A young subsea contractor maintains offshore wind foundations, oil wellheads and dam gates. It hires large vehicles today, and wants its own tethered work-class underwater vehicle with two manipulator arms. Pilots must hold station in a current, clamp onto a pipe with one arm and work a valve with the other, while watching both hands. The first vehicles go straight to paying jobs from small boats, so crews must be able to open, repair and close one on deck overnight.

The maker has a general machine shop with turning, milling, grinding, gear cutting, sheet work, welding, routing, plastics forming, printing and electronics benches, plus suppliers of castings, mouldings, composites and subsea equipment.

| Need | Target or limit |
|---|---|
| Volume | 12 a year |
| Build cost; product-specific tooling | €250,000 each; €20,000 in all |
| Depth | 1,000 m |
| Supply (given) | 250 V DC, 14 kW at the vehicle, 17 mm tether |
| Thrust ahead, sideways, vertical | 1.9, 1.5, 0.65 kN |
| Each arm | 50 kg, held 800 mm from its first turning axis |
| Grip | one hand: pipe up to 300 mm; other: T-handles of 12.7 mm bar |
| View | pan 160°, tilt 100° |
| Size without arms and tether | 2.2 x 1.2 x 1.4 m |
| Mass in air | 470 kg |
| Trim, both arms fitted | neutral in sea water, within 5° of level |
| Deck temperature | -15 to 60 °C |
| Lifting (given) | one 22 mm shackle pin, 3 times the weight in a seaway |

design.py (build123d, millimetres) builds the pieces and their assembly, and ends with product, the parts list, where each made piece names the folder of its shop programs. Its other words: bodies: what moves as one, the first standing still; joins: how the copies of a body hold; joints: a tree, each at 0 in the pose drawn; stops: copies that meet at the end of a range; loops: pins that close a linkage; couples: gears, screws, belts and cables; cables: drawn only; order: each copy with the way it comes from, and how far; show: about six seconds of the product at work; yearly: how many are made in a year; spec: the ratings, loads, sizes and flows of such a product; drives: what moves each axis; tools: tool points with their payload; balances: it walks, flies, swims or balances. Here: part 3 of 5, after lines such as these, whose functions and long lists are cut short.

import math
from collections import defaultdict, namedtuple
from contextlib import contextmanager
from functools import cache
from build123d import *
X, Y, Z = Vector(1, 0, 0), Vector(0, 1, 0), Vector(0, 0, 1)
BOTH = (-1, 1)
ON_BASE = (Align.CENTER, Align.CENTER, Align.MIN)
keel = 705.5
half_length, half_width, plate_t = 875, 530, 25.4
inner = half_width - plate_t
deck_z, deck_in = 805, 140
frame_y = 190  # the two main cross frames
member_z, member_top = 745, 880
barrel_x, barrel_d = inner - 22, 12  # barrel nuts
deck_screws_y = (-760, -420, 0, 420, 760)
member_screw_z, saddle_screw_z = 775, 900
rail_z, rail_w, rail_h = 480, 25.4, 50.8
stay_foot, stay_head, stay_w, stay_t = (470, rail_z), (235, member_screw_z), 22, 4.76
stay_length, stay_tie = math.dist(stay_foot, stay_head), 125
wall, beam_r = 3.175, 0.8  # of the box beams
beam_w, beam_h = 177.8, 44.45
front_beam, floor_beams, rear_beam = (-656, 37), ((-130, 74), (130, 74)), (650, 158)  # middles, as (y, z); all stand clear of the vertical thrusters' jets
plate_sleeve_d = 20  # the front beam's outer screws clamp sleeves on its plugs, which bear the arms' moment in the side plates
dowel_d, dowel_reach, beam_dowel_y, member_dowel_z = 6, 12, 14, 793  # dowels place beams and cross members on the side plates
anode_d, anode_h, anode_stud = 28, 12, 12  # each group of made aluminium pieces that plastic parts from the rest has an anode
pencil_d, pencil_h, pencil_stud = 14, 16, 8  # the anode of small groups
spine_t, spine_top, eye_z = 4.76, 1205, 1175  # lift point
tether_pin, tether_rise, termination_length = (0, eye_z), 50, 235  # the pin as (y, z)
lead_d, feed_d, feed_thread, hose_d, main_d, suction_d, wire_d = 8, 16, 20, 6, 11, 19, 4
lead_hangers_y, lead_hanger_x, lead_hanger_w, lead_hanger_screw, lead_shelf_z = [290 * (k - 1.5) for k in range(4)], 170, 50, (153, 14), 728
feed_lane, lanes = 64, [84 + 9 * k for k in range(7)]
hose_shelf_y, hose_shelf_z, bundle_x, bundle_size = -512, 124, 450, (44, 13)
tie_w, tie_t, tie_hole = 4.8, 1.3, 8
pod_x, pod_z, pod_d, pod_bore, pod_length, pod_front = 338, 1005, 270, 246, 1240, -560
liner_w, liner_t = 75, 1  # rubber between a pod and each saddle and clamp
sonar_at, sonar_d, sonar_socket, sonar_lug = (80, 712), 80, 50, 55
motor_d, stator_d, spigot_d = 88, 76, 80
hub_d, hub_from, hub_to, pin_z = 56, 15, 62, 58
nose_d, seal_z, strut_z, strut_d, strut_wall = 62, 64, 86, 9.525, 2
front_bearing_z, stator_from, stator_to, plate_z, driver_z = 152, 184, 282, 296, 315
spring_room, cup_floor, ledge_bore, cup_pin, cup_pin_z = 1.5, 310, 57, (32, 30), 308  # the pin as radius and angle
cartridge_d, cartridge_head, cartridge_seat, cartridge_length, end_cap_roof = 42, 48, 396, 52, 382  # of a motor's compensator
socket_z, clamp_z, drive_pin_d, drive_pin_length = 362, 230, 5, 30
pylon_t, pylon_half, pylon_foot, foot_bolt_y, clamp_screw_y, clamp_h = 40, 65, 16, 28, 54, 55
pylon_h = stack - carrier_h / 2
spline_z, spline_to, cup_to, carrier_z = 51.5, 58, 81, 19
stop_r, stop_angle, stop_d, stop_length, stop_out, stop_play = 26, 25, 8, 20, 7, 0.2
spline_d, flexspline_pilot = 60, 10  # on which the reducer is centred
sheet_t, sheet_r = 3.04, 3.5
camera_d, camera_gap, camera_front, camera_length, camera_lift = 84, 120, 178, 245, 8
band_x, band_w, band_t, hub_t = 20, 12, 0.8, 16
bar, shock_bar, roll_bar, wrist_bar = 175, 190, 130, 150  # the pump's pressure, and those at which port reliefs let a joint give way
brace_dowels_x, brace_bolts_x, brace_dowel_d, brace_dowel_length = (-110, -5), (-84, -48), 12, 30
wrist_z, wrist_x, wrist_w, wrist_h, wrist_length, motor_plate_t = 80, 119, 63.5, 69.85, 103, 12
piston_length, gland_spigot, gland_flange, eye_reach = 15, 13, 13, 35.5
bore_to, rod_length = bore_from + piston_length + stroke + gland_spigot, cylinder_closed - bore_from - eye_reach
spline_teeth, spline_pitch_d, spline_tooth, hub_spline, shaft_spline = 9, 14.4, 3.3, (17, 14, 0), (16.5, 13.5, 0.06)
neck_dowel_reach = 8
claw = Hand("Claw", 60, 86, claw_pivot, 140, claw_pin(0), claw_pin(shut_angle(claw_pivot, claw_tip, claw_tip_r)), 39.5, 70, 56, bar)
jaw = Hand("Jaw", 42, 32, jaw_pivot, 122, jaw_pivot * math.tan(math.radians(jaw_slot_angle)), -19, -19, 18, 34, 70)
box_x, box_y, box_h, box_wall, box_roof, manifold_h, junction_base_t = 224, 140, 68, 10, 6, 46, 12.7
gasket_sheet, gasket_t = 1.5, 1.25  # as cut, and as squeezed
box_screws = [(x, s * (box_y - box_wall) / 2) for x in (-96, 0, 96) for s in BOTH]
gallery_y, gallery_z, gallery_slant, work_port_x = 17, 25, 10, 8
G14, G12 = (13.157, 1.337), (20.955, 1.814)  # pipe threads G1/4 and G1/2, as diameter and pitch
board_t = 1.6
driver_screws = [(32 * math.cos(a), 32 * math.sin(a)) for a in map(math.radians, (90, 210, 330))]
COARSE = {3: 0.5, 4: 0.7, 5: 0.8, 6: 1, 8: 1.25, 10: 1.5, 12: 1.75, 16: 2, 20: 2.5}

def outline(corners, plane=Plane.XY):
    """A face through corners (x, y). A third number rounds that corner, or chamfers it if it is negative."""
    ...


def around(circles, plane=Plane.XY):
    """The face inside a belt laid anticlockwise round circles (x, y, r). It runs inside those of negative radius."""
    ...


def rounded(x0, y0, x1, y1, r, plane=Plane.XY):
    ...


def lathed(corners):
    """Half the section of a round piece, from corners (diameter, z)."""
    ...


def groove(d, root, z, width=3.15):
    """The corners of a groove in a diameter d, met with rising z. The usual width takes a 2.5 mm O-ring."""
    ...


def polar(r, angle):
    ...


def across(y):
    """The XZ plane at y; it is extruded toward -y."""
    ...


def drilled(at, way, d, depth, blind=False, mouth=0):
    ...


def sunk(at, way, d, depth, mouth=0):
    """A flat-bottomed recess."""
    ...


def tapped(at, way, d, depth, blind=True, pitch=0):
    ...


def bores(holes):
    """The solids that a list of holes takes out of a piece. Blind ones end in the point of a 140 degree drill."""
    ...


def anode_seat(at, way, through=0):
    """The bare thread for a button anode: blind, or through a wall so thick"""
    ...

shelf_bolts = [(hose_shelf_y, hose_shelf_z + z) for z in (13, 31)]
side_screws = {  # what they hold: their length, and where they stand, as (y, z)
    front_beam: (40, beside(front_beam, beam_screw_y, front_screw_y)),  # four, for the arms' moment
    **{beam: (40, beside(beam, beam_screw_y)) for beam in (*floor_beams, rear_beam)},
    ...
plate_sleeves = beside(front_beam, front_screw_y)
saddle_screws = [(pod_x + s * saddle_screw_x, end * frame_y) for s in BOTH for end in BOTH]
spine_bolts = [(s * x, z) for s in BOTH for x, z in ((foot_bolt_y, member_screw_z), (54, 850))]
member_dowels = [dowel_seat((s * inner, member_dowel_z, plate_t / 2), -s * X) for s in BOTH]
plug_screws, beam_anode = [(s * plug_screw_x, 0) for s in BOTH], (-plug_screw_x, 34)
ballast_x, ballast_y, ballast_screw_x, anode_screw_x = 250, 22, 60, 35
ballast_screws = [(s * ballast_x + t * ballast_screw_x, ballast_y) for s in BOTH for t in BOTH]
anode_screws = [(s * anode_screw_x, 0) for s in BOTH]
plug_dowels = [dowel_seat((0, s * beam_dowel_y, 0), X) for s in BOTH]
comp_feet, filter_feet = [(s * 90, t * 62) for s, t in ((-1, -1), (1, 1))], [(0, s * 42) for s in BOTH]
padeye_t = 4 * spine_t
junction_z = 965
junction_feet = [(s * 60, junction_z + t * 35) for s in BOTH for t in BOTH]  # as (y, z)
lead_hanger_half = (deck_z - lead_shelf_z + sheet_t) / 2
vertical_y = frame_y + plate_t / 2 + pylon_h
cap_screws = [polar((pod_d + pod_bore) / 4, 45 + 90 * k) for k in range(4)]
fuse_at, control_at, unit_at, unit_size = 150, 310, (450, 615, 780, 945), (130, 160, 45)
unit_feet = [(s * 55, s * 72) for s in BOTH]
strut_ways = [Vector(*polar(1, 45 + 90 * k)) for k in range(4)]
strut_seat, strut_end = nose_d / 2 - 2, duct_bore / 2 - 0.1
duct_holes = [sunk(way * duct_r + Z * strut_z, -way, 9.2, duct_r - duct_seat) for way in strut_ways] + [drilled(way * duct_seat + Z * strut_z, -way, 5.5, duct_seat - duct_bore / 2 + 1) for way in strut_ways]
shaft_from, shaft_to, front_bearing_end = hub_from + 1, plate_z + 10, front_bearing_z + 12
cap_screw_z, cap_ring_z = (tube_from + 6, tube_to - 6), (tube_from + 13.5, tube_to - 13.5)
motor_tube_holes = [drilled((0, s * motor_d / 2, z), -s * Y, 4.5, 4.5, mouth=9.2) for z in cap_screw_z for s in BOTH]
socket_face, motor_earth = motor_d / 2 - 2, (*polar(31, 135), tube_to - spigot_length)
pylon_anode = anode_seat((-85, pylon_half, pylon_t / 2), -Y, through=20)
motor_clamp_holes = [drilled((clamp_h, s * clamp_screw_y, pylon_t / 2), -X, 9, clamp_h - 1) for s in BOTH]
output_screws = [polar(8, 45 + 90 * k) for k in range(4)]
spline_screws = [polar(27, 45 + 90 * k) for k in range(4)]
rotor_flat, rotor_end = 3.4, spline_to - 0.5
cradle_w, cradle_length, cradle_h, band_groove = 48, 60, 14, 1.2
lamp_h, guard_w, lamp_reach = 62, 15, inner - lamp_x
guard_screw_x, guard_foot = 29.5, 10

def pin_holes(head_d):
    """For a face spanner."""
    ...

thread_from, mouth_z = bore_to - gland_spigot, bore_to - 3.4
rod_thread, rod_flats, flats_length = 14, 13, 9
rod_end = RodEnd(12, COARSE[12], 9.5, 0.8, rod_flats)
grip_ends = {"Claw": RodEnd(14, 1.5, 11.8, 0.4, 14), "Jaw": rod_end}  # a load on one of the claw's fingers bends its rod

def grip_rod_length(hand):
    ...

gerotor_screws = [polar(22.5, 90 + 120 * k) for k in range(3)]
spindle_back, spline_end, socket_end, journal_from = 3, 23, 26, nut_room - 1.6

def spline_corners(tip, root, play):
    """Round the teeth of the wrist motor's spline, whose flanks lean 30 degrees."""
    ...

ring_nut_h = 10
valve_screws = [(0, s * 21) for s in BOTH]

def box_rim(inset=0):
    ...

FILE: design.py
@cache
def make_box_gasket():
    with BuildPart() as gasket:
        extrude(box_rim(), gasket_sheet)
        extrude(box_rim(box_wall + 2), gasket_sheet, mode=Mode.SUBTRACT)
        with Locations(*box_screws):
            Hole(2.6)
    return gasket.part


terminal_feet, junction_earth = [(s * 70, 0) for s in BOTH], (85, 35, junction_base_t)
junction_base_holes = (
    [tapped((x, y, junction_base_t), -Z, 5, junction_base_t, blind=False) for x, y in box_screws]
    + [tapped((x, y, junction_base_t), -Z, 4, 8) for x, y in terminal_feet]
    + [tapped(junction_earth, -Z, 4, 9.2)]
    + [tapped((y, z - junction_z, 0), Z, 6, 8) for y, z in junction_feet]
)


@cache
def make_junction_base():
    with BuildPart() as base:
        extrude(box_rim(), junction_base_t)
        add(bores(junction_base_holes), mode=Mode.SUBTRACT)
    return base.part


# On the pump motor's axis, which has the thruster's z
pump_face, bell_d = -16, 88
pump_screws = [(s * 33, 0) for s in BOTH]
set_screw_z, pump_shaft_d, pump_key_w, pump_keyway = 2, 12, 4, 7.8
bell_screw_holes = [drilled(way * (bell_d / 2) + Z * strut_z, -way, 5.5, 14, mouth=11.4) for way in strut_ways]
bell_ring_t, bell_flat = 1.55, bell_d / 2 - 1
bell_plug, bell_port = (tapped((0, s * bell_flat, z), -s * Y, 8, bell_flat - 21, blind=False, pitch=1) for s, z in ((1, set_screw_z), (-1, 30)))  # the plug's hole also lets the set screw in
pump_bell_holes = bell_screw_holes + [tapped((x, y, pump_face), Z, 6, 15) for x, y in pump_screws]
bell_oil_holes = [hole for port in (bell_plug, bell_port) for hole in (sunk(port.at - port.way, port.way, 16, 1), port)]


@cache
def make_pump_bell():
    """It is full of compensated oil, so the sea reaches neither coupling nor shaft seals. An O-ring lies in a rebate against the pump, and one against the motor."""
    with BuildPart() as bell:
        revolve(lathed([(22, pump_face + bell_ring_t, -0.3), (27.4, pump_face + bell_ring_t), (27.4, pump_face), (bell_d, pump_face, -1), (bell_d, strut_z + 8, -1), (nose_d + 0.1, strut_z + 8, -0.8), (nose_d + 0.1, seal_z),
                        (52, seal_z), (52, seal_z - bell_ring_t), (44, seal_z - bell_ring_t), (44, pump_face + 6), (22, pump_face + 6)]), Axis.Z)
        add(bores(pump_bell_holes + bell_oil_holes), mode=Mode.SUBTRACT)
    return bell.part


coupling_from = pump_face + 8
coupling_holes = [tapped((0, 15, set_screw_z), -Y, 5, 11, blind=False)]


@cache
def make_coupling():
    """A slot takes the motor's drive pin, and a keyway to DIN 6885 the pump's key. The set screw only keeps it in place."""
    with BuildPart() as coupling:
        revolve(lathed([(pump_shaft_d + 0.03, coupling_from, -0.4), (30, coupling_from, -0.5), (30, hub_to, -0.5), (16.03, hub_to, -0.4), (16.03, hub_from - 1), (pump_shaft_d + 0.03, hub_from - 1)]), Axis.Z)
        with Locations((0, 0, coupling_from)):
            Box(pump_keyway, pump_key_w, hub_from - 1 - coupling_from, align=(Align.MIN, Align.CENTER, Align.MIN), mode=Mode.SUBTRACT)
        with Locations((0, 0, pin_z - drive_pin_d / 2 - 0.2)):
            Box(drive_pin_d + 0.2, 32, 8, align=ON_BASE, mode=Mode.SUBTRACT)
        add(bores(coupling_holes), mode=Mode.SUBTRACT)
    return coupling.part


# ---------------------------------------------------------------- Bought parts

HEADS = {"cap": "ISO4762", "button": "ISO7380", "countersunk": "ISO10642"}
CAP_D, BUTTON = {3: 5.5, 4: 7, 5: 8.5, 6: 10, 8: 13, 10: 16, 12: 18}, {3: (5.7, 1.65), 4: (7.6, 2.2), 5: (9.5, 2.75), 6: (10.5, 3.3), 8: (14, 4.4)}
NUTS = {5: (8, 6.2), 6: (10, 7), 8: (13, 9.2), 10: (16, 11.4), 12: (18, 14.4)}  # across flats, height
BEARINGS = {6203: (17, 40, 12), 6002: (15, 32, 9), 6805: (25, 37, 7), 688: (8, 16, 5)}


def turned(corners):
    with BuildPart() as part:
        revolve(lathed(corners), Axis.Z)
    return part.part


def ring(bore, d, z0, z1):
    return turned([(bore, z0), (d, z0), (d, z1), (bore, z1)])


def hexagon(flats, z):
    return outline([polar(flats / math.sqrt(3), 60 * k) for k in range(6)], Plane.XY.offset(z))


@cache
def make_screw(head, d, length):
    if head == "cap":
        top, corners = d, [(d, 0), (CAP_D[d], 0), (CAP_D[d], d, -0.1 * d)]
    elif head == "button":
        top, corners = BUTTON[d][1], [(d, 0), (BUTTON[d][0], 0), (BUTTON[d][0], 0.15 * BUTTON[d][1]), (0.75 * d, BUTTON[d][1])]
    else:
        top, corners = 0, [(d, -0.62 * d), (2.24 * d, 0)]
    with BuildPart() as screw:
        revolve(lathed([(0, -length), (d, -length), *corners, (0, top)]), Axis.Z)
        extrude(hexagon(0.6 * d, top), -0.4 * d, mode=Mode.SUBTRACT)
    return screw.part


@cache
def make_nut(d):
    flats, h = NUTS[d]
    with BuildPart() as nut:
        extrude(hexagon(flats, 0), 0.75 * h)
        Cylinder(0.46 * flats, h, align=ON_BASE)
        Hole(d / 2)
    return nut.part


@cache
def make_ring(bore, d, length):
    """Washers, plain bushes and lip seals."""
    return ring(bore, d, 0, length)


@cache
def make_groove_ring(bore, d, width):
    """Seals and guide rings, about the middle of their groove."""
    return ring(bore, d, -width / 2, width / 2)


@cache
def make_rod(d, z0, z1):
    """Dowels, set screws and magnets."""
    return ring(0, d, z0, z1)


@cache
def make_flanged_bush(bore, d, length, flange, t):
    return turned([(bore, -length), (d, -length), (d, 0), (flange, 0), (flange, t), (bore, t)])


@cache
def make_bearing(number, outer, floating=False):
    bore, d, w = BEARINGS[number]
    land = bore + 0.32 * (d - bore)
    if not floating:
        return ring(land + 0.4, d, 0, w) if outer else ring(bore, land, 0, w)
    back, face, half = (d, land + 0.4, w / 6 + 0.02) if outer else (bore, land, w / 6)
    with BuildPart() as part:
        revolve(lathed([(back, 0), (face, 0), (face, w / 2 - half), (face + 2, w / 2 - half), (face + 2, w / 2 + half), (face, w / 2 + half), (face, w), (back, w)]), Axis.Z)
    return part.part


@cache
def make_o_ring(bore, cord):
    with BuildPart() as seal:
        Torus((bore + cord) / 2, cord / 2)
    return seal.part


@cache
def make_barrel_nut():
    with BuildPart() as nut:
        Cylinder(barrel_d / 2, plate_t - 1)
        Cylinder(4, barrel_d, rotation=(0, 90, 0), mode=Mode.SUBTRACT)
        with Locations((0, 0, plate_t / 2)):
            Box(barrel_d, 1.6, 5, mode=Mode.SUBTRACT)
    return nut.part


@cache
def make_foam_insert():
    return turned([(0, 25), (15.8, 25), (15.8, 0), (8, 0), (8, 22), (0, 22)])


plug_length, supply_length = 34, 60


@cache
def make_supply_connector():
    with BuildPart() as connector:
        revolve(lathed([(14, -9.5), (feed_thread, -9.5), (feed_thread, 0), (26, 0), (26, 12), (32, 12), (32, 40, -1), (24, 40), (21, supply_length), (feed_d + 1.4, supply_length), (feed_d + 1.4, 34), (14, 34)]), Axis.Z)
        extrude(hexagon(30, 0) - Face(Wire.make_circle(7)), 9)
    return connector.part


@cache
def make_connector():
    """A bulkhead socket with its keyed plug and locking sleeve; the wires pass down its middle."""
    with BuildPart() as connector:
        revolve(lathed([(7, -9.5), (12, -9.5), (12, 0), (16, 0), (16, 8), (20, 8), (20, 24, -1), (14, 24), (12, plug_length), (9.4, plug_length), (9.4, 20), (7, 20)]), Axis.Z)
        extrude(hexagon(19, 0) - Face(Wire.make_circle(3.5)), 6)
    return connector.part


def screw_plug(d, length, head):
    with BuildPart() as plug:
        revolve(lathed([(0, -length), (d, -length), (d, 0), (head, 0), (head, 3, -0.5), (0, 3)]), Axis.Z)
        extrude(hexagon(d / 2, 3), -3, mode=Mode.SUBTRACT)
    return plug.part


@cache
def make_fill_plug():
    return screw_plug(8, 6, 12)


@cache
def make_motor_compensator():
    """A spring behind its diaphragm keeps the oil above the sea's pressure. The motor's 250 mL swell by 15 between 4 C at 100 bar and 70 C"""
    thread_end = end_cap_roof - cartridge_seat
    with BuildPart() as cartridge:
        revolve(lathed([(0, -cartridge_length), (40, -cartridge_length, -1), (40, thread_end), (cartridge_d, thread_end), (cartridge_d, 0), (cartridge_head, 0), (cartridge_head, 4, -1), (4, 4), (4, -2), (0, -2)]), Axis.Z)
        add(bores(pin_holes(cartridge_head - 8)), mode=Mode.SUBTRACT)
    return cartridge.part


@cache
def make_head_compensator():
    """A spring behind its diaphragm keeps the oil above the sea's pressure"""
    return turned([(0, -6), (8, -6), (8, 0), (28, 0), (28, 45, 3), (0, 45)])


@cache
def make_vacuum_plug():
    return screw_plug(12, 9.5, 18)


def hose_nipple(d, length, flats, h, bore):
    with BuildPart() as nipple:
        Cylinder(d / 2, length, align=(Align.CENTER, Align.CENTER, Align.MAX))
        extrude(hexagon(flats, 0), 6)
        Cylinder(flats / 2 - 0.8, h, align=ON_BASE)
        Hole(bore / 2)
    return nipple.part


fitting_h, main_fitting_h, suction_fitting_h, relief_h, elbow_h, elbow_reach = 20, 28, 34, 62, 8, 16


@cache
def make_fitting():
    return hose_nipple(8, 6, 11, fitting_h, 3)


twin_x = 4.5


@cache
def make_twin_fitting():
    with BuildPart() as twin:
        add(hose_nipple(8, 6, 11, 8, 3))
        extrude(around([(-twin_x, 0, 4.5), (twin_x, 0, 4.5)], Plane.XY.offset(8)), fitting_h - 8)
        extrude(around([(-twin_x, 0, 1.5), (twin_x, 0, 1.5)], Plane.XY.offset(8)), 4, mode=Mode.SUBTRACT)
        add(bores([drilled((s * twin_x, 0, fitting_h), -Z, 2.8, 9) for s in BOTH]), mode=Mode.SUBTRACT)
    return twin.part

@cache
def make_main_fitting():
    return hose_nipple(13.157, 11, 19, main_fitting_h, 7)


@cache
def make_suction_fitting():
    return hose_nipple(G12[0], 12, 27, suction_fitting_h, 12)


@cache
def make_elbow_fitting():
    """A banjo; the hose leaves along x."""
    with BuildPart() as elbow:
        revolve(lathed([(3, -6), (8, -6), (8, 0), (11, 0), (11, elbow_h + 5, -1), (0, elbow_h + 5), (0, elbow_h + 2), (3, elbow_h + 2)]), Axis.Z)
        extrude(Plane.YZ.offset(3) * Face(Wire.make_circle(4, Plane((0, elbow_h, 0)))), elbow_reach - 3)
        add(bores([drilled((elbow_reach, 0, elbow_h), -X, 2.5, elbow_reach)]), mode=Mode.SUBTRACT)
    return elbow.part


@cache
def make_relief_valve():
    with BuildPart() as valve:
        revolve(lathed([(0, -11), (13.157, -11), (13.157, 0), (17, 0), (17, 52, -1), (13, 52), (13, relief_h), (0, relief_h)]), Axis.Z)
        extrude(hexagon(19, 0), 10)
    return valve.part


@cache
def make_thruster_stator():
    return turned([(42, stator_from), (46, stator_from), (46, stator_from - 11, 3), (70, stator_from - 11, 3), (70, stator_from), (stator_d, stator_from),
                   (stator_d, stator_to), (70, stator_to), (70, stator_to + 11, 3), (46, stator_to + 11, 3), (46, stator_to), (42, stator_to)])


@cache
def make_thruster_rotor():
    return ring(20, 41, stator_from, stator_to - 1)


@cache
def make_head_stator():
    return ring(23, 42, 24, 38)


@cache
def make_head_rotor():
    return ring(8, 22.2, 25, 37.5)


@cache
def make_circular_spline():
    with BuildPart() as spline:
        add(ring(44.4, spline_d - 0.01, spline_z, spline_to))
        with Locations(*spline_screws):
            Hole(1.7)
    return spline.part


@cache
def make_flexspline():
    with BuildPart() as cup:
        revolve(lathed([(42.4, spline_z), (44, spline_z), (44, cup_to - 1), (27, cup_to - 1), (27, cup_to), (flexspline_pilot, cup_to), (flexspline_pilot, cup_to - 4), (27, cup_to - 4), (27, cup_to - 1.8), (42.4, cup_to - 1.8)]), Axis.Z)
        with Locations(*[(x, y, cup_to) for x, y in output_screws]):
            Hole(2.25)
    return cup.part


@cache
def make_wave_generator():
    with BuildPart() as generator:
        add(ring(8, 42.2, spline_z, spline_to))
        extrude(outline([(rotor_flat, -3), (5, -3), (5, 3), (rotor_flat, 3)], Plane.XY.offset(spline_z)), spline_to - spline_z)
    return generator.part


gerotor_length, gerotor_ports = 100, [(s * 13, 12) for s in BOTH]


@cache
def make_gerotor_motor():
    """Its mounting face is z = 0."""
    with BuildPart() as motor:
        revolve(lathed([(0, -gerotor_length), (60, -gerotor_length, -2), *groove(60, 57, -62, 14), (60, 0, -1), (31.45, 0), (31.45, 5), (16.1, 5), (16.1, -30), (0, -30)]), Axis.Z)
        add(bores([sunk((x, y, 0), -Z, 6, 12) for x, y in gerotor_screws] + [sunk((x, y, -gerotor_length), Z, 8, 9) for x, y in gerotor_ports]), mode=Mode.SUBTRACT)
    return motor.part


@cache
def make_gerotor_shaft():
    with BuildPart() as shaft:
        add(ring(0, 16, -29.9, motor_plate_t))
        extrude(outline(spline_corners(*shaft_spline), Plane.XY.offset(motor_plate_t)), spline_end)
    return shaft.part


pump_length = 82
pump_ports = [(Vector(0, s * 31, pump_face - 48), s * Y, size) for s, size in zip(BOTH, (G12, G14))]  # in, out


@cache
def make_gear_pump():
    with BuildPart() as pump:
        extrude(rounded(-43, -26, 43, 26, 14, Plane.XY.offset(pump_face)), -12)
        extrude(rounded(-25, -31, 25, 31, 8, Plane.XY.offset(pump_face - 12)), 12 - pump_length)
        add(ring(0, 21.95, pump_face, pump_face + 4))
        add(bores([sunk((0, 0, pump_face + 4), -Z, pump_shaft_d + 0.1, 34)] + [drilled((x, y, pump_face), -Z, 6.6, 12) for x, y in pump_screws] + [sunk(at, -way, d, 13) for at, way, (d, _) in pump_ports]), mode=Mode.SUBTRACT)
    return pump.part


@cache
def make_pump_shaft():
    with BuildPart() as shaft:
        add(ring(0, pump_shaft_d, pump_face - 29.9, 13))
        with Locations((pump_shaft_d / 2 - 0.5, 0, coupling_from)):
            Box(pump_key_w, pump_key_w - 0.02, 20, align=ON_BASE)
    return shaft.part


valve_h = 34


@cache
def make_valve():
    """With its two coils and captive screws."""
    with BuildPart() as valve:
        Box(27, 52, valve_h, align=ON_BASE)
        with Locations((0, 0, 17)):
            Cylinder(12.5, 112, rotation=(90, 0, 0))
        with Locations(*[(x, y, -6.5) for x, y in valve_screws]):
            Cylinder(2, 6.5, align=ON_BASE)
        add(bores([sunk((x, y, 0), Z, 3.5, 14) for x, y in ((0, 8), (0, -8), (work_port_x, 0), (-work_port_x, 0))]), mode=Mode.SUBTRACT)
    return valve.part


comp_d, comp_length, comp_foot_t = 104, 270, 8
comp_ports = [(-comp_length / 2, s * 22, comp_d / 2 + 4) for s in BOTH]
vessels = {"Compensator": (G14, G14), "Reservoir": (G12, G14)}  # the threads of their ports


@cache
def make_vessel(threads):
    with BuildPart() as vessel:
        extrude(rounded(-105, -74, 105, 74, 8), comp_foot_t)
        with Locations((0, 0, comp_d / 2 + 4)):
            Cylinder(comp_d / 2, comp_length, rotation=(0, 90, 0))
        add(bores([drilled((x, y, comp_foot_t), -Z, 9, comp_foot_t) for x, y in comp_feet] + [sunk(at, X, d, 13) for at, (d, _) in zip(comp_ports, threads)]), mode=Mode.SUBTRACT)
    return vessel.part


filter_ports = [(Vector(s * 32, 0, 26), s * X) for s in BOTH]
filter_anode = anode_seat((0, 28, 32), -Y)  # in a mounting thread of its head


@cache
def make_filter():
    with BuildPart() as body:
        extrude(rounded(-32, -54, 32, 54, 6), comp_foot_t)
        Box(64, 56, 46, align=ON_BASE)
        add(turned([(0, 46), (54, 46), (54, 112, 12), (0, 112)]))
        add(bores([drilled((x, y, comp_foot_t), -Z, 9, comp_foot_t) for x, y in filter_feet] + [sunk(at, -way, 13.157, 13) for at, way in filter_ports] + [filter_anode]), mode=Mode.SUBTRACT)
    return body.part


@cache
def make_pod_liner():
    return ring(pod_d, pod_d + 2 * liner_t, -liner_w / 2, liner_w / 2)


@cache
def make_pod_tube():
    """Filament-wound, with tapped seal rings bonded into its ends. Two thirds of the fibre run round it, for 90 GPa that way, so it buckles at 180 bar."""
    with BuildPart() as tube:
        revolve(lathed([(pod_bore, 0, -1), (pod_d, 0), (pod_d, pod_length), (pod_bore, pod_length, -1)]), Axis.Z)
        add(bores([sunk((x, y, z), way, 5, 14) for x, y in cap_screws for z, way in ((0, Z), (pod_length, -Z))]), mode=Mode.SUBTRACT)
    return tube.part


@cache
def make_unit(h):
    """A cased electronic unit on a flanged base."""
    with BuildPart() as unit:
        extrude(rounded(-unit_size[0] / 2, -unit_size[1] / 2, unit_size[0] / 2, unit_size[1] / 2, 4), 3)
        Box(unit_size[0], unit_size[1] - 34, h, align=ON_BASE)
        with Locations(*unit_feet):
            Hole(2.75)
    return unit.part


@cache
def make_depth_sensor():
    with BuildPart() as sensor:
        revolve(lathed([(0, -9.5), (12, -9.5), (12, 0), (18, 0), (18, 26, -1), (4, 26), (4, 20), (0, 20)]), Axis.Z)
        extrude(hexagon(19, 0), 6)
    return sensor.part


@cache
def make_terminal_block():
    with BuildPart() as block:
        Box(156, 30, 4, align=ON_BASE)
        with GridLocations(16, 1, 8, 1):
            Box(15, 30, 26, align=ON_BASE)
        with Locations(*terminal_feet):
            Hole(2.25)
    return block.part


tether_d, gland_h = 17, 70


@cache
def make_tether_gland():
    with BuildPart() as gland:
        revolve(lathed([(tether_d + 1, -9.5), (25, -9.5), (25, 0), (34, 0), (34, 34), (23, gland_h), (tether_d + 1, gland_h)]), Axis.Z)
        extrude(hexagon(36, 0) - Face(Wire.make_circle(10)), 14)
    return gland.part


fork_gap, fork_w, fork_throat, socket_from, socket_to = padeye_t + 0.4, 36, 58, 66, 140
tail_way = (-Z).rotate(Axis.Y, 30)
tail_mouth = Z * 120 + tail_way * 56


@cache
def make_tether_socket():
    """The tether's aramid is potted in it, and the cores leave by a slack tail at its side. Its fork is on the origin,
    and a cross pin above that lets it follow the tether to the side."""
    with BuildPart() as socket:
        revolve(lathed([(0, socket_from), (40, socket_from, -3), (40, socket_to, -2), (0, socket_to)]), Axis.Z)
        extrude(outline([(-15, -15, 14.9), (15, -15, 14.9), (15, socket_from + 4), (-15, socket_from + 4)], Plane.YZ), fork_w / 2, both=True)
        Box(fork_gap, 40, 2 * fork_throat, mode=Mode.SUBTRACT)
        with Locations((0, 0, socket_from)):
            Cylinder(7, 46, rotation=(90, 0, 0))
        extrude(Face(Wire.make_circle(11, Plane(tail_mouth, z_dir=-tail_way))), 50)
        add(bores([drilled((-fork_w / 2, 0, 0), X, 12.5, fork_w)]), mode=Mode.SUBTRACT)
    return socket.part


@cache
def make_tether_boot():
    return turned([(0, socket_to), (32, socket_to), (tether_d + 5, termination_length, 2), (0, termination_length)])


@cache
def make_tie(w, h, under=sheet_t):
    """Round a bundle w wide and h high, and round the shelf or wall under it."""
    loop = lambda t: rounded(-w / 2 - t, -under - t, w / 2 + t, h + t, 0.05 + t, Plane.XZ)
    with BuildPart() as strap:
        extrude(loop(tie_t) - loop(0), tie_w / 2, both=True)
        with Locations((0, 0, h + tie_t)):
            Box(7, 8, 4, align=ON_BASE)
    return strap.part


bezel_length = 26


@cache
def make_camera():
    """It looks along +z, with its front at z = 0."""
    with BuildPart() as camera:
        revolve(lathed([(0, 10 - camera_length), (12, 10 - camera_length), (12, -camera_length), (camera_d, -camera_length, -4), *groove(camera_d, camera_d - 2, 22 - camera_length, 1.5), (camera_d, -bezel_length), (64, -bezel_length), (64, -16), (34, -16), (34, -11), (22, -11), (22, -14), (0, -14)]), Axis.Z)
    return camera.part


@cache
def make_camera_bezel():
    return turned([(64, -bezel_length), (98, -bezel_length, -2), (98, 0, -2), (87, 0), (87, -7), (79, -7), (79, -1), (50, -1), (44, -5), (64, -5)])


@cache
def make_camera_port():
    return ring(0, 64, -10, -5)


@cache
def make_band_clamp():
    """Drawn round a camera and its cradle."""
    band = lambda t: around([(1 - cradle_w / 2, 2.2, 1.45 + t), (cradle_w / 2 - 1, 2.2, 1.45 + t), (0, camera_lift + camera_d / 2, camera_d / 2 + t)])
    with BuildPart() as clamp:
        extrude(band(band_t) - band(0), band_w / 2, both=True)
        with Locations((0, camera_lift + camera_d + 4.4, 0)):
            Box(20, 8, band_w)
    return clamp.part


lamp_socket = (0, 28, 26)


@cache
def make_lamp():
    """It shines toward +z."""
    with BuildPart() as lamp:
        extrude(rounded(-34, -28, 34, 28, 4), lamp_h)
        with Locations((0, -28, 24)):
            Cylinder(12, 28, rotation=(90, 0, 0))
        add(bores([sunk((s * 18, 0, 0), Z, 6, 14) for s in BOTH] + [sunk(lamp_socket, -Y, 12, 11)] + [sunk((s * guard_screw_x, 0, lamp_h), -Z, 3, 8) for s in BOTH]), mode=Mode.SUBTRACT)
    return lamp.part


@cache
def make_lamp_glass():
    return turned([(35, lamp_h), (40, lamp_h), (40, lamp_h + 66, 19.9), (0, lamp_h + 66), (0, lamp_h + 63.5), (35, lamp_h + 63.5, 17.4)])


@cache
def make_sonar():
    """Its foot is z = 0. Seams part the body, the window and the clamp ring of the cap, whose crown is the oil plug."""
    with BuildPart() as sonar:
        revolve(lathed([(0, 10), (12, 10), (12, 0), (sonar_d, 0, -2), *groove(sonar_d, sonar_d - 3, 72, 2), *groove(sonar_d, sonar_d - 3, 105, 2), (sonar_d, 109), (sonar_d + 4, 109),
                        (sonar_d + 4, 123), (sonar_d - 2, 123), (sonar_d - 2, 132, 7), (32, 132), (28, 140, 3), (0, 140)]), Axis.Z)
        extrude(around([(-sonar_lug, 0, 11), (sonar_lug, 0, 11)], Plane.XY.offset(sonar_socket)), 3)
        with Locations(*[(s * sonar_lug, 0) for s in BOTH]):
            Hole(4.5)
    return sonar.part


def cast_block(size, screw_x):
    with BuildPart() as block:
        Box(*size, align=ON_BASE)
        chamfer(block.faces().sort_by(Axis.Z)[-1].edges(), 4)
        with Locations(*[(s * screw_x, 0) for s in BOTH]):
            Hole(4.5)
    return block.part


ballast_size, anode_size = (220, 130, 50), (120, 45, 20)


@cache
def make_ballast():
    return cast_block(ballast_size, ballast_screw_x)


@cache
def make_anode():
    return cast_block(anode_size, anode_screw_x)


@cache
def make_stud_anode(d, h, stud_d, stud):
    with BuildPart() as anode:
        revolve(lathed([(0, -stud), (stud_d, -stud), (stud_d, 0), (d, 0), (d - 2, h, d / 9), (0, h)]), Axis.Z)
        extrude(hexagon(5, h), -5, mode=Mode.SUBTRACT)
    return anode.part


# ---------------------------------------------------------------- Pieces

AL, AL_SHEET, SS, HARD, POM = "aluminium 6061-T6", "aluminium 5052-H32", "stainless steel 316", "stainless steel 420", "acetal (POM)"
WHITE, BLACK, YELLOW, ANODISED, BARE, STEEL = "#eef0ea plastic", "black plastic", "#f6c400 paint", "#1b1b22 anodised aluminium", "aluminium", "stainless steel"
pieces = {}


def thread(male, d, pitch, start, end):
    return {"male": male, "d": d, "pitch": pitch, "from": list(start), "to": list(end)}


def male(d, pitch, z0, z1):
    return thread(True, d, pitch, (0, 0, z0), (0, 0, z1))


def female(d, at, way, depth, pitch=0):
    return thread(False, d, pitch or COARSE[d], Vector(at), Vector(at) + way * depth)


def made(material, finish, *names):
    for name in names:
        pieces[name] = {"folder": name.lower().replace(" ", "_"), "material": material, "finish": finish}


def bought(name, what, finish, material, grams, *threads):
    pieces[name] = {"bought": what, "finish": finish, "material": material, "grams": grams, **({"threads": list(threads)} if threads else {})}


made("PP", WHITE, "Side plate", "Pod deck", "Saddle", "Floor", "Rub strip", "Tray ring")
made("ASA", "#f6c400 plastic", "Pod cover")
made("foam", YELLOW, "Deck float", "Under float", "Trim float", "Nose float", "Tunnel float", "Centre float")
made("foam", "#c9ccd2 paint", "Mid float", "Rail float")
made("foam", "#e8e0c0 plastic", "Arch float", "End float", "Beam float")
made("HDPE", BLACK, "Pod clamp")
made("PA6", "#1d1a2b plastic", "Duct")
made("PA12", "#b3121c plastic", "Propeller")
made(POM, BLACK, "Spinner", "Long sleeve", "Short sleeve", "Claw sleeve", "Jaw sleeve", "Jaw washer")
made(POM, WHITE, "Lamp guard")
made("rubber NBR", "black rubber", "Box gasket")
made("FR4", "green plastic", "Fuse board", "Control board", "Valve board", "Thruster board", "Head board")
made(AL_SHEET, BARE, "Tray")
made(AL, BARE, "Mid rail", "Front beam", "Floor beam", "Rear beam", "Beam plug", "Thruster beam plug", "Starboard arm plug", "Port arm plug", "Bearing cup", "Motor carrier", "Camera cradle", "Base plate", "Post",
     "Base web", "Base pad", "Cross member", "Crush tube", "Roll end plate")
made(AL, "#3b3a4c anodised aluminium", "Thruster beam")
made(AL, "#77747f anodised aluminium", "Forearm cover")
made(AL, ANODISED, "Pod cap", "Connector cap", "Duct strut", "Seal cap", "Motor tube", "End cap", "Head case", "Head lid", "Pan hub", "Slew block", "Shoulder yoke", "Upper plate", "Upper brace", "Forearm plate",
     "Cylinder barrel", "Cylinder gland", "Wrist block", "Motor plate", "Claw neck", "Jaw neck", "Palm", "Claw head", "Jaw head", "Claw finger", "Finger tie", "Jaw finger", "Roll housing", "Roll cover",
     "Manifold", "Valve cover", "Junction cover", "Junction base", "Pump bell", "Pylon", "Motor clamp")
made("phosphor bronze", "bronze", "Ring nut")
made(HARD, STEEL, "Anchor pin", "Long pin", "Elbow lug pin", "Lug pin", "Finger pin", "Heel pin", "Roll pinion", "Rack piston", "Claw rod")
made(SS, STEEL, "Stay", "Lift plate", "Eye rib", "Thruster shaft", "Rotor shaft", "Output shaft", "Head hanger", "Pan cheek", "Tilt arm", "Camera plate", "Lamp bracket",
     "Piston rod", "Jaw rod", "Rod eye", "Spindle", "Grip gland", "Badge", "Claw link", "Claw clevis", "Jaw clevis", "Roll pot", "Coupling", "Lead hanger", "Hose shelf")

# Threads between made pieces. These, and every screw in metal that has no lock nut, go in with thread-locking compound.
pieces["Cylinder barrel"]["threads"] = [female(36, (0, 0, mouth_z), -Z, mouth_z - thread_from, 1.5)]
pieces["End cap"]["threads"] = [female(cartridge_d, (0, 0, cartridge_seat), -Z, cartridge_seat - end_cap_roof, 1.5)]
pieces["Cylinder gland"]["threads"] = [male(36, 1.5, thread_from, mouth_z)]
for rod, eye, length, reach, end in (("Piston rod", "Rod eye", rod_length, eye_reach, rod_end),
                                     *[(f"{hand.name} rod", f"{hand.name} clevis", grip_rod_length(hand), hand.reach, grip_ends[hand.name]) for hand in (claw, jaw)]):
    pieces[rod]["threads"] = [male(end.d, end.pitch, length + 3, length + rod_thread)]
    pieces[eye]["threads"] = [female(end.d, (0, 0, -reach), Z, rod_thread + 0.5, end.pitch)]
pieces["Spindle"]["threads"] = [male(40, 1.5, 3, journal_from - 3)]
pieces["Ring nut"]["threads"] = [female(40, (0, 0, 0), Z, ring_nut_h, 1.5)]

M8_FINE, M12_FINE = (8, 1), (12, 1.5)
TERMINATION = "potted strength termination for a 17 mm tether, with toggle fork and bend restrictor, 20 kN"
CAMERA, LAMP = "underwater video camera 24 V 6 W, 1000 m", "underwater lamp 250 V 150 W with glass dome and earthed case, 1000 m"
MOTOR, SERVO = "frameless brushless motor 76 x 98, 250 V 1500 W, with Hall sensors", "frameless brushless motor 42 x 14, 24 V 50 W, 0.2 N m"
WAVE, GEROTOR, PUMP = "strain wave reducer set, size 17, 100:1", "gerotor hydraulic motor 32 cm3, 175 bar, splined shaft, end ports, epoxy-coated for sea water", "hydraulic gear pump 3 cm3, 175 bar, keyed shaft, inlet G1/2, epoxy-coated for sea water"
bought("Barrel nut", "barrel nut M8, 12 x 24, A4", STEEL, SS, 16, female(8, (-barrel_d / 2, 0, 0), X, barrel_d))
bought("Foam insert", "bond-in threaded insert M8, 16 x 25", STEEL, SS, 28, female(8, (0, 0, 0), Z, 22))
bought("Connector", "subsea bulkhead connector with keyed plug, 8 pins, 600 V 15 A, M12", "#2a2a2c plastic", SS, 55, male(*M12_FINE, 0, -9.5))
bought("Supply connector", "subsea bulkhead connector with keyed plug, 600 V 80 A and one fibre, M20", STEEL, SS, 190, male(feed_thread, 1.5, 0, -9.5))
bought("Fill plug", "screw plug DIN 908 M8x1 with seal", STEEL, SS, 5, male(*M8_FINE, 0, -6))
bought("Vacuum plug", "screw plug DIN 908 M12x1.5 with seal", STEEL, SS, 14, male(*M12_FINE, 0, -9.5))
bought("Depth sensor", "pressure sensor 0 to 110 bar, 0.1%, 24 V, 4 to 20 mA", STEEL, SS, 60, male(*M12_FINE, 0, -9.5))
bought("Fitting", "hydraulic hose fitting M8x1, DN3", STEEL, SS, 12, male(*M8_FINE, 0, -6))
bought("Elbow fitting", "hydraulic banjo hose fitting M8x1, DN3", STEEL, SS, 14, male(*M8_FINE, 0, -6))
bought("Main fitting", "hydraulic hose fitting G1/4, DN6", STEEL, SS, 40, male(*G14, 0, -11))
bought("Suction fitting", "hydraulic hose fitting G1/2, DN12", STEEL, SS, 110, male(*G12, 0, -12))
bought("Twin fitting", "hydraulic Y hose fitting M8x1, 2 x DN3", STEEL, SS, 24, male(*M8_FINE, 0, -6))
bought("Relief valve", f"hydraulic relief valve G1/4, {bar + 10} bar", STEEL, SS, 90, male(*G14, 0, -11))
for name, relief in (("Valve", shock_bar), ("Roll valve", roll_bar), ("Wrist valve", wrist_bar), ("Grip valve", jaw.bar)):
    bought(name, f"hydraulic proportional valve NG3, 4/3, 1 L/min, 24 V 20 W, with pilot-operated checks and port reliefs at {relief} bar", "blackened steel", "steel", 620, *[thread(True, 4, 0.7, (x, y, 0), (x, y, -6.5)) for x, y in valve_screws])
bought("Motor compensator", "spring-loaded diaphragm compensator cartridge M42x1.5, 30 mL, 0.7 bar, with seal", BLACK, POM, 70, male(cartridge_d, 1.5, 0, end_cap_roof - cartridge_seat))
bought("Head compensator", "spring-loaded diaphragm compensator M8x1, 12 mL, 0.7 bar, with seal", BLACK, POM, 30, male(*M8_FINE, 0, -6))
for name, ports in (("Compensator", "two ports G1/4"), ("Reservoir", "ports G1/2 and G1/4")):
    bought(name, f"oil compensator 1.5 L, 0.7 bar, {ports}, filled with VG22", "#30323a plastic", POM, 3800, *[female(d, at, X, 13, pitch) for at, (d, pitch) in zip(comp_ports, vessels[name])])
bought("Filter", "hydraulic pressure filter G1/4, 10 micron, anodised", ANODISED, AL, 1100, female(8, filter_anode.at, filter_anode.way, filter_anode.depth), *[female(G14[0], at, -way, 13, G14[1]) for at, way in filter_ports])
bought("Gear pump", PUMP, "black paint", AL, 950, *[female(d, at, -way, 13, pitch) for at, way, (d, pitch) in pump_ports])
bought("Pump shaft", PUMP, STEEL, "steel", 35)
bought("Gerotor motor", GEROTOR, "black paint", "steel", 2000, *[female(6, (x, y, 0), -Z, 12) for x, y in gerotor_screws], *[female(8, (x, y, -gerotor_length), Z, 9, 1) for x, y in gerotor_ports])
bought("Gerotor shaft", GEROTOR, STEEL, "steel", 100)
bought("Thruster stator", MOTOR, "copper", "steel", 2300)
bought("Thruster rotor", MOTOR, "blackened steel", "steel", 740)
bought("Head stator", SERVO, "copper", "steel", 85)
bought("Head rotor", SERVO, "blackened steel", "steel", 30)
bought("Circular spline", WAVE, STEEL, "steel", 62)
bought("Flexspline", WAVE, STEEL, "steel", 48)
bought("Wave generator", WAVE, STEEL, "steel", 45)
bought("Thruster seal", "rotary pressure lip seal 17x30x7, 5 bar", "black rubber", "rubber NBR", 6)
bought("Shaft circlip", "circlip DIN 471 17x1", STEEL, "spring steel", 1)
bought("Bore circlip", "circlip DIN 472 40x1.75", STEEL, "spring steel", 5)
bought("Output snap ring", "snap ring WR 25 for shafts, 1.2 thick", STEEL, "spring steel", 1.3)
bought("Case snap ring", "snap ring BR 37 for bores, 1.5 thick", STEEL, "spring steel", 3)
bought("Wave spring", "wave spring washer for a 32 bore, 3 free, 60 N at 1.5", STEEL, "spring steel", 1)
bought("Head seal", "rotary lip seal 25x35x6", "black rubber", "rubber NBR", 6)
bought("Roll seal", "rotary lip seal 30x37x4", "black rubber", "rubber NBR", 4)
bought("Piston seal", "PTFE-faced piston seal with energiser 32x24.5x3.2, 400 bar", "black rubber", "rubber NBR", 1.5)
bought("Rack seal", "PTFE-faced piston seal with energiser 28x20.5x3.2, 400 bar", "black rubber", "rubber NBR", 1.3)
bought("Rod seal", "PTFE-faced rod seal with energiser 16x20.9x2.2, 400 bar", "black rubber", "rubber NBR", 0.5)
bought("Scraper", "rod scraper 16x20x3", "black rubber", "rubber NBR", 0.4)
bought("Swivel seal", "PTFE-faced rotary seal with energiser 45x41x3.2, 300 bar", "black rubber", "rubber NBR", 1.3)
bought("Piston guide", "split guide ring 32x28.9x4, filled PTFE", "#55565a plastic", "PTFE", 1.5)
bought("Rod guide", "split guide ring 16x19.1x4, filled PTFE", "#55565a plastic", "PTFE", 0.9)
bought("Eye bush", "filled polymer plain bush 16x18x20, 150 MPa", "#55565a plastic", POM, 2)
bought("Anchor bush", "filled polymer plain bush 25x28x20, 150 MPa", "#55565a plastic", POM, 4)
bought("Pivot bush", "filled polymer flanged bush 16x18x9.5, 150 MPa", "#55565a plastic", POM, 1.5)
bought("Wrist bush", "filled polymer flanged bush 45x48x12, 150 MPa", "#55565a plastic", POM, 5)
bought("Roll rear bush", "filled polymer plain bush 20x23x10, 150 MPa", "#55565a plastic", POM, 1.5)
bought("Roll front bush", "filled polymer plain bush 30x34x14, 150 MPa", "#55565a plastic", POM, 5)
bought("Foam washer", "washer ISO 7093 M8, A4", STEEL, SS, 6)
bought("Finger washer", "washer ISO 7093 M8, A4", STEEL, SS, 6)
bought("Anchor washer", "washer ISO 7093 M12, A4", STEEL, SS, 22)
# No machine here winds carbon fibre, so the pressure tube is bought.
bought("Pod tube", "filament-wound carbon-fibre pressure tube 270 x 12 x 1240", "#d9dae6 paint", "carbon fibre", 19000, *[female(5, (x, y, z), way, 14) for x, y in cap_screws for z, way in ((0, Z), (pod_length, -Z))])
bought("Pod liner", f"self-adhesive rubber strip {liner_w} x {liner_t}", "black rubber", "rubber NBR", 77)
bought("Converter", "isolated DC/DC converter 250 V to 24 V, 500 W, cased", BARE, AL, 1900)
bought("Lamp dimmer", "lamp dimmer 250 V 300 W, high side, cased", BARE, AL, 1300)
bought("Compass", "flux-gate compass with rate sensor, 24 V 2 W", BLACK, "ABS", 600)
bought("Multiplexer", "fibre-optic multiplexer, 4 video and 4 serial channels, 24 V 10 W", BARE, AL, 900)
bought("Terminal block", "terminal block, 8 ways, 600 V 76 A", "#8a8d90 plastic", "PA6", 240)
bought("Tether gland", "subsea cable gland M25 with bend restrictor", "black rubber", SS, 220, male(25, 1.5, 0, -9.5))
bought("Tether socket", TERMINATION, STEEL, SS, 750)
bought("Tether boot", TERMINATION, "black rubber", "rubber NBR", 60)
for name, length in (("Lead tie", 200), ("Feed tie", 120), ("Hose tie", 160), ("Camera lead tie", 120)):
    bought(name, f"cable tie {tie_w} x {length}, weatherproof", BLACK, "PA6", 1)
bought("Stay spacer", "round spacer 16 x 8.4 x 25.4, A4", STEEL, SS, 29)
bought("Plate sleeve", f"round spacer {plate_sleeve_d} x 8.4 x {plate_t}, A4", STEEL, SS, 52)
bought("Camera", CAMERA, ANODISED, AL, 1700, female(12, (0, 0, -camera_length), Z, 10, 1.5))
bought("Camera bezel", CAMERA, "#b9bcc6 paint", AL, 250)
bought("Camera port", CAMERA, "clear", "glass", 40)
bought("Band clamp", "worm-drive band clamp 12 mm, A4", STEEL, SS, 35)
bought("Lamp", LAMP, "#8d8ea0 paint", AL, 560, female(12, lamp_socket, -Y, 11, 1.5), *[female(6, (s * 18, 0, 0), Z, 14) for s in BOTH], *[female(3, (s * guard_screw_x, 0, lamp_h), -Z, 8) for s in BOTH])
bought("Lamp glass", LAMP, "clear", "glass", 50)
bought("Sonar", "scanning sonar head 24 V 8 W, 1000 m", ANODISED, AL, 1500, female(12, (0, 0, 0), Z, 10, 1.5))
bought("Ballast", "lead trim weight 16 kg", "#6c6f75 paint", "lead", 16000)
bought("Anode", "bolt-on zinc anode 0.7 kg", "zinc", "zinc", 720)
bought("Button anode", "zinc button anode 28 x 12 on a stud M8", "zinc", "zinc", 52, male(8, COARSE[8], 0, -anode_stud))
bought("Pencil anode", "zinc pencil anode 14 x 16 on a stud M6", "zinc", "zinc", 16, male(6, COARSE[6], 0, -pencil_stud))
for name in ("Band clamp", "Shaft circlip", "Bore circlip", "Output snap ring", "Case snap ring", "Wave spring", "Piston guide", "Rod guide", "Lead tie", "Feed tie", "Hose tie", "Camera lead tie"):
    pieces[name]["flexible"] = True
for name, size, grams in (("Yoke pin", "10x80", 49), ("Claw pin", "10x26", 16), ("Jaw pin", "10x40", 24),
                          ("Brace dowel", f"{brace_dowel_d}x{brace_dowel_length}", 26), ("Neck dowel", f"{dowel_d}x{2 * neck_dowel_reach}", 3.5)):
    bought(name, f"hardened stainless dowel pin ISO 8734, {size}", STEEL, HARD, grams)
for name, size in (("Drive pin", f"ISO2338 {drive_pin_d}x{drive_pin_length}"), ("Jaw tie", "ISO2338 6x28"), ("Cup pin", "ISO2338 3x28"), ("Pylon dowel", f"ISO2338 {dowel_d}x16"),
                   ("Frame dowel", f"ISO2338 {dowel_d}x{2 * dowel_reach}"), ("Stop pin", f"ISO2338 {stop_d}x{stop_length}"), ("Encoder magnet", "MAGNET 6x3"), ("Standoff", "STANDOFF M3x8"), ("Set screw", "ISO4026 M5x10"), ("Pin washer", "ISO7089 M12")):
    pieces[name] = {"bought": size, **({} if "MAGNET" in size else {"material": SS})}

# ---------------------------------------------------------------- Putting it together

places, bodies, order = defaultdict(list), {"frame": []}, []
joins, joints, stops, loops, couples, drives, tools, cables = ([] for _ in range(8))
benches = [order]  # the steps being written: the vehicle's, or those of a group that is built aside
ends = {}  # where leads and hoses end: name -> (body, point, the way out)
VEHICLE = Pos(0, 0, keel)
FLIP_X, FLIP_Y, HALF_TURN = Rot(180, 0, 0), Rot(0, 180, 0), Rot(0, 0, 180)


def seat(at, z=Z, x=None):
    return Plane(Vector(at), x_dir=x, z_dir=z).location


def point(frame, *at):
    return (frame * Location(Vector(*at))).position


def heading(frame, way):
    return point(frame, way) - frame.position


def numbers(vector):
    return list(vector)


def enter(piece, at, body):
    places[piece].append(at)
    copy = f"{piece}-{len(places[piece])}"
    bodies.setdefault(body, []).append(copy)
    return copy


def way_in(way, travel):
    """The first piece on a bench is only laid down."""
    return {"from": numbers(way), "travel": travel or 150} if any("put" in s for s in benches[-1]) else {}


def led_in_from(way, higher=0):
    """The last step's pieces first come sideways, from way."""
    last = benches[-1][-1]
    last["path"] = [numbers(Vector(last.pop("from")) * (last.pop("travel") + higher)), numbers(way)]


def step(copies, way, travel=None, **words):
    benches[-1].append({"put": copies, **(words or way_in(way, travel))})


def put(piece, at, body="frame", way=Z, travel=None, **words):
    """Places one copy, or a list of them. It comes from way, in the piece's own axes."""
    frames, copies, steps = at if isinstance(at, list) else [at], [], defaultdict(list)
    for frame in frames:
        copies.append(enter(piece, frame, body))
        steps[tuple(round(v, 6) + 0 for v in heading(frame, way))].append(copies[-1])
    for direction, group in steps.items():
        step(group, direction, travel, **words)
    return copies if isinstance(at, list) else copies[0]


groups = defaultdict(int)


@contextmanager
def aside(name, way, travel=None, **words):
    """What is put inside is built on the bench, and then comes from way."""
    groups[name] += 1
    name = f"{name} {groups[name]}"
    benches.append([])
    yield
    steps = benches.pop()
    benches[-1].append({"group": name, "steps": steps})
    step([f"@{name}"], way, travel, **words)


def screws(head, d, length, frame, spots, way=Z, body="frame"):
    """Stainless screws with their heads on spots; way points out of the work."""
    name = f"{head.capitalize()} screw M{d}x{length}"
    pieces[name] = {"bought": f"{HEADS[head]} M{d}x{length}", "material": SS}
    return put(name, [frame * seat(at, way) for at in spots], body, travel=length + 2)


def screws_in(head, d, length, frame, holes, lift=0, body="frame"):
    for hole in holes:
        screws(head, d, length, frame, [hole.at - hole.way * lift], -hole.way, body)


def nuts(d, frame, spots, way=Z, body="frame", travel=20):
    pieces[f"Lock nut M{d}"] = {"bought": f"ISO7040 M{d}", "material": SS}
    return put(f"Lock nut M{d}", [frame * seat(at, way) for at in spots], body, travel=travel)


def bolts(head, d, length, grip, frame, spots, way=Z, body="frame", travel=20):
    screws(head, d, length, frame, spots, way, body)
    nuts(d, frame, [Vector(at) - way * grip for at in spots], -way, body, travel)


def o_ring(bore, cord, frame, z, body="frame"):
    name = f"O-ring {bore:g}x{cord:g}"
    pieces[name] = {"bought": f"ORING {bore:g}x{cord:g}"}
    return put(name, frame * Pos(0, 0, z), body, in_place="opened")


def press(piece, at, into, body="frame", way=Z, travel=None):
    copy = put(piece, at, body, way, travel)
    joins.append([copy, into, "press"])
    return copy


def fit_anode(frame, hole, body="frame"):
    put("Button anode" if hole.d == 8 else "Pencil anode", frame * seat(hole.at, -hole.way), body, travel=anode_stud + 2)


def bond(piece, frames, onto, way=Z):
    """A stack, each glued on the one before."""
    for at in frames:
        copy = put(piece, at, way=way)
        joins.append([copy, onto, "glue"])
        onto = copy


def bearing(number, frame, z, turns, stands, way=Z):
    """Returns its inner and outer ring."""
    rings = []
    for part, body in (("inner", turns), ("outer", stands)):
        pieces[f"Bearing {number} {part}"] = {"bought": f"BEARING {number}"}
        rings.append(enter(f"Bearing {number} {part}", frame * Pos(0, 0, z), body))
    step(rings, heading(frame, way))
    return rings


def unit(frame, way, *parts, travel=None):
    """The parts (piece, body) of one bought unit, in one step."""
    copies = [enter(piece, frame, body) for piece, body in parts]
    step(copies, heading(frame, way), travel)
    return copies


def joint(name, kind, on, moves, frame, axis, limits=None, at=(0, 0, 0), **words):
    joints.append({"name": name, "type": kind, "on": on, "moves": moves, "at": numbers(point(frame, at)), "axis": numbers(heading(frame, axis)), **({"range": list(limits)} if limits else {}), **words})


def drive(name, by, rated, peak, speed, **words):
    drives.append({"joint": name, "by": by, "rated": rated, "peak": peak, "speed": speed, **words})


def terminal(name, piece, frame, body="frame"):
    """A connector or hose fitting, on which a lead or hose will end."""
    put(piece, frame, body, travel=14)
    if piece == "Elbow fitting":
        ends[name] = (body, point(frame, elbow_reach, 0, elbow_h), heading(frame, X))
    elif piece == "Twin fitting":
        for k, s in enumerate(BOTH):
            ends[f"{name} {k + 1}"] = (body, point(frame, s * twin_x, 0, fitting_h), heading(frame, Z))
    else:
        ends[name] = (body, point(frame, 0, 0, {"Fitting": fitting_h, "Main fitting": main_fitting_h, "Suction fitting": suction_fitting_h, "Relief valve": relief_h, "Supply connector": supply_length}.get(piece, plug_length)), heading(frame, Z))


SIDES, ENDS = {-1: "starboard", 1: "port"}, {-1: "front", 1: "rear"}


def fit_dowels(frame, holes, into):
    for hole in holes:
        press("Frame dowel", frame * seat(hole.at + hole.way * dowel_reach, -hole.way), into, travel=20)


def screw_side(side, held):
    length, spots = side_screws[held]
    if held == front_beam:
        put("Plate sleeve", [VEHICLE * seat((side * inner, y, z), side * X) for y, z in plate_sleeves], travel=30)
    screws("button", 8, length, VEHICLE, [(side * half_width, y, z) for y, z in spots], side * X)


@contextmanager
def onto_side_plate(name, held, drop=0):
    """What is built inside is pushed onto the starboard plate by its dowels, and screwed on at once."""
    with aside(name, X, dowel_reach + 3):
        yield
    if drop:
        led_in_from(drop * Z)
    for what in held:
        screw_side(-1, what)


def fit_beam(piece, at, plugs, h=beam_h):
    beam = put(piece, at)
    if piece != "Thruster beam" and at.position.Y < 0:
        joins.append([put("Beam float", at * Pos(-20, 0, wall + 0.1 - h / 2), way=X, travel=900), beam, "glue"])
    for name, turn in zip(plugs, (0, 180)):
        end = at * Rot(0, 0, turn) * Pos(-inner, 0, 0)
        with aside("plug", heading(end, -X), 200):
            fit_dowels(end, plug_dowels, put(name, end))
    if piece != "Front beam":  # there, the arms' screws hold the plugs
        screws("button", 8, 16, at, [(x, y, h / 2) for x, y in plug_screws])


def fit_lower_frame():
    put("Side plate", VEHICLE * seat((-half_width, 0, 0), X, Y))
    with onto_side_plate("beam", [front_beam]):
        fit_beam("Front beam", VEHICLE * Pos(0, *front_beam), ("Starboard arm plug", "Port arm plug"))
    for at in floor_beams:
        with onto_side_plate("beam", [at]):
            fit_beam("Floor beam", VEHICLE * Pos(0, *at), ["Beam plug"] * 2)
            fit_anode(VEHICLE * Pos(0, *at), anode_seat((*beam_anode, beam_h / 2), -Z))
    with onto_side_plate("beam", [rear_beam]):
        fit_beam("Rear beam", VEHICLE * Pos(0, *rear_beam), ["Beam plug"] * 2)
        rear = VEHICLE * Pos(0, rear_beam[0], rear_beam[1] + beam_h / 2)
        put("Ballast", [rear * Pos(s * ballast_x, ballast_y, 0) for s in BOTH])
        bolts("cap", 8, 65, ballast_size[2] + wall, rear, [(x, y, ballast_size[2]) for x, y in ballast_screws], travel=60)
        put("Anode", rear)
        bolts("cap", 8, 35, anode_size[2] + wall, rear, [(x, y, anode_size[2]) for x, y in anode_screws], travel=60)


def fit_upper_frame():
    put("Lift plate", VEHICLE * seat((0, 0, 0), X, Y))
    put("Lift plate", VEHICLE * seat((0, 0, 0), -X, -Y))
    for end in BOTH:
        member = VEHICLE * across(end * frame_y + plate_t / 2).location
        with aside("cross member", end * Y):
            fit_dowels(member, member_dowels, put("Cross member", member))
        bolts("button", 8, 45, plate_t + spine_t, VEHICLE, [(x, end * (frame_y + plate_t / 2), z) for x, z in spine_bolts if z > member_screw_z], end * Y)
        put("Mid rail", VEHICLE * Pos(0, end * frame_y, rail_z), way=-Z)
        for side in BOTH:
            foot, along = Vector(side * stay_foot[0], end * frame_y, stay_foot[1]), Vector(side * (stay_head[0] - stay_foot[0]), 0, stay_head[1] - stay_foot[1]).normalized()
            put("Stay", [VEHICLE * seat(foot + Y * s * plate_t / 2, s * Y, along) for s in BOTH], travel=100)
            put("Stay spacer", VEHICLE * seat(foot + along * stay_tie - Y * plate_t / 2, Y, side * X), way=X, travel=40)
            bolts("button", 8, 45, plate_t + 2 * stay_t, VEHICLE, [foot + along * at + Y * end * (plate_t / 2 + stay_t) for at in (0, stay_tie, stay_length)], end * Y)
    for side in BOTH:
        deck = VEHICLE * Pos(0, 0, deck_z) * (Pos(0, 0, plate_t) * FLIP_Y if side < 0 else Pos())
        with aside("deck", Z):
            plate = put("Pod deck", deck)
            for y in deck_screws_y:
                press("Barrel nut", deck * Pos(barrel_x, y, plate_t / 2), plate)
        for y in lead_hangers_y:
            fit_lead_hanger(side, y)
        for end in BOTH:
            saddle = VEHICLE * seat((0, end * frame_y + side * plate_t / 2, 0), -side * Y, side * X)
            with aside("saddle", Z):
                press("Barrel nut", saddle * Pos(barrel_x, saddle_screw_z, plate_t / 2), put("Saddle", saddle))
        screws("cap", 8, 110, VEHICLE, [(side * x, y, member_z) for x, y in saddle_screws], -Z)


def tie(piece, at, shelf):
    joins.append([put(piece, VEHICLE * Pos(*at), in_place="tied"), shelf, "tie"])  # drawn tight round the web between two holes

def fit_lead_hanger(side, y):
    hanger = put("Lead hanger", VEHICLE * seat((side * lead_hanger_x, y, deck_z - lead_hanger_half), -side * X, Z), way=-X, travel=40)
    screws("button", 6, 20, VEHICLE, [(side * lead_hanger_screw[0], y + s * lead_hanger_screw[1], deck_z - sheet_t) for s in BOTH], -Z)
    tie("Lead tie", (side * lanes[3], y, lead_shelf_z), hanger)
    if y < 0:
        tie("Feed tie", (side * feed_lane, y, lead_shelf_z), hanger)


def close_frame():
    put("Side plate", VEHICLE * seat((inner, 0, 0), X, Y))
    for held in side_screws:
        screw_side(1, held)
    for side in BOTH:
        shelf = put("Hose shelf", VEHICLE * Pos(side * inner, hose_shelf_y, hose_shelf_z - sheet_t) * Rot(0, 0, 180 * (side > 0)), way=X, travel=30)
        bolts("button", 6, 40, plate_t + sheet_t, VEHICLE, [(side * half_width, y, z) for y, z in shelf_bolts], side * X)
        tie("Hose tie", (side * bundle_x, hose_shelf_y, hose_shelf_z), shelf)


motors = {}


def fit_motor(name, at):
    """The oil-filled motor of a thruster or of the pump, built from the seal cap backward."""
    motors[name] = at
    cap = put("Seal cap", at)
    o_ring(spigot_d - 4, 2.5, at, cap_ring_z[0])
    with aside("shaft", heading(at, Z)):  # a tube over the bare shaft pushes the bearing home by its outer ring
        shaft = put("Thruster shaft", at, name)
        front = bearing(6203, at, front_bearing_z, name, "frame", -Z)
        put("Shaft circlip", at * Pos(0, 0, front_bearing_z - 1), name, in_place="opened")
    put("Bore circlip", at * Pos(0, 0, front_bearing_end), in_place="opened")  # over the shaft's collar, before the rotor
    rotor = put("Thruster rotor", at, name)
    joins.append([rotor, shaft, "glue"])  # a slip fit with oil-proof retaining compound
    rear = bearing(6002, at, plate_z + 1, name, "frame")  # by its inner ring, with the shaft's other end on the anvil
    for z in (seal_z + 7, seal_z):
        press("Thruster seal", at * Pos(0, 0, z), cap, way=-Z)
    with aside("stator", heading(at, Z)):
        tube = put("Motor tube", at)
        stator = press("Thruster stator", at, tube)
    with aside("bearing cup", heading(at, Z)):
        cup = put("Bearing cup", at)
        press("Cup pin", at * Pos(*polar(*cup_pin), cup_pin_z), cup)
        put("Wave spring", at * Pos(0, 0, shaft_to), way=-Z)
    joins.extend([[front[0], shaft, "press"], [rear[0], shaft, "press"]])
    put("Thruster board", at * Pos(0, 0, driver_z))
    screws("cap", 3, 8, at, [(x, y, driver_z + board_t) for x, y in driver_screws])
    with aside("end cap", heading(at, Z)):
        put("End cap", at)
        screws("cap", 3, 8, at, [motor_earth], -Z)
        o_ring(spigot_d - 4, 2.5, at, cap_ring_z[1])
    screws_in("countersunk", 4, 12, at, motor_tube_holes, -0.12)
    terminal(name, "Connector", at * seat((socket_face, 0, socket_z), X))
    put("Fill plug", at * seat((-socket_face, 0, socket_z), -X), travel=10)
    put("Motor compensator", at * Pos(0, 0, cartridge_seat), travel=cartridge_length + 6)
    press("Drive pin", at * seat((0, -drive_pin_length / 2, pin_z), Y), shaft, name)
    joint(name, "hinge", "frame", name, at, Z, at=(0, 0, stator_from))
    drive(name, [stator, rotor], 9.5, 15, 9000)


def fit_thruster(name, at):
    fit_motor(name, at)
    put("Propeller", at, name, -Z)
    put("Spinner", at, name, -Z)
    screws("cap", 5, 20, at, [(0, 0, 8)], -Z, name)
    put("Duct strut", [at * seat(way * strut_seat + Z * strut_z, way) for way in strut_ways], travel=20)
    put("Duct", at, way=-Z)
    screws_in("cap", 5, 100, at, duct_holes[4:])


def clamp_frame(at, out):
    """Of the pylon and clamp on the motor at; out points away from the foot."""
    return seat(point(at, 0, 0, clamp_z - pylon_t / 2), heading(at, Z), out)


def fit_pylon(clamp):
    with aside("pylon", heading(clamp, X)):
        pylon = put("Pylon", clamp)
        press("Pylon dowel", clamp * seat((-motor_d / 2 - 13, 0, pylon_t / 2), X), pylon)
        fit_anode(clamp, pylon_anode)


def bolt_pylon(clamp, length, grip, washers=False):
    heads = [Vector(pylon_foot - pylon_h, s * foot_bolt_y, pylon_t / 2) for s in BOTH]
    screws("cap", 8, length, clamp, heads, X)
    if washers:
        put("Foam washer", [clamp * seat(at - X * grip, -X) for at in heads], travel=20)
    nuts(8, clamp, [at - X * (grip + 2 * washers) for at in heads], -X)


@contextmanager
def clamped(clamp):
    """The motor that is built inside is laid on its pylon and clamped."""
    with aside("motor", heading(clamp, X), 300):
        yield
    joins.append([put("Motor clamp", clamp, way=X), f"Motor tube-{len(places['Motor tube'])}", "clamp"])
    screws_in("cap", 8, 80, clamp, motor_clamp_holes)


def fit_vertical_thruster(end):
    at = VEHICLE * seat((0, end * vertical_y, member_screw_z + clamp_z), -Z, end * X)
    clamp = clamp_frame(at, end * Y)
    fit_pylon(clamp)
    bolt_pylon(clamp, 60, pylon_foot + plate_t + spine_t)
    with clamped(clamp):
        fit_thruster(f"{ENDS[end]} vertical", at)
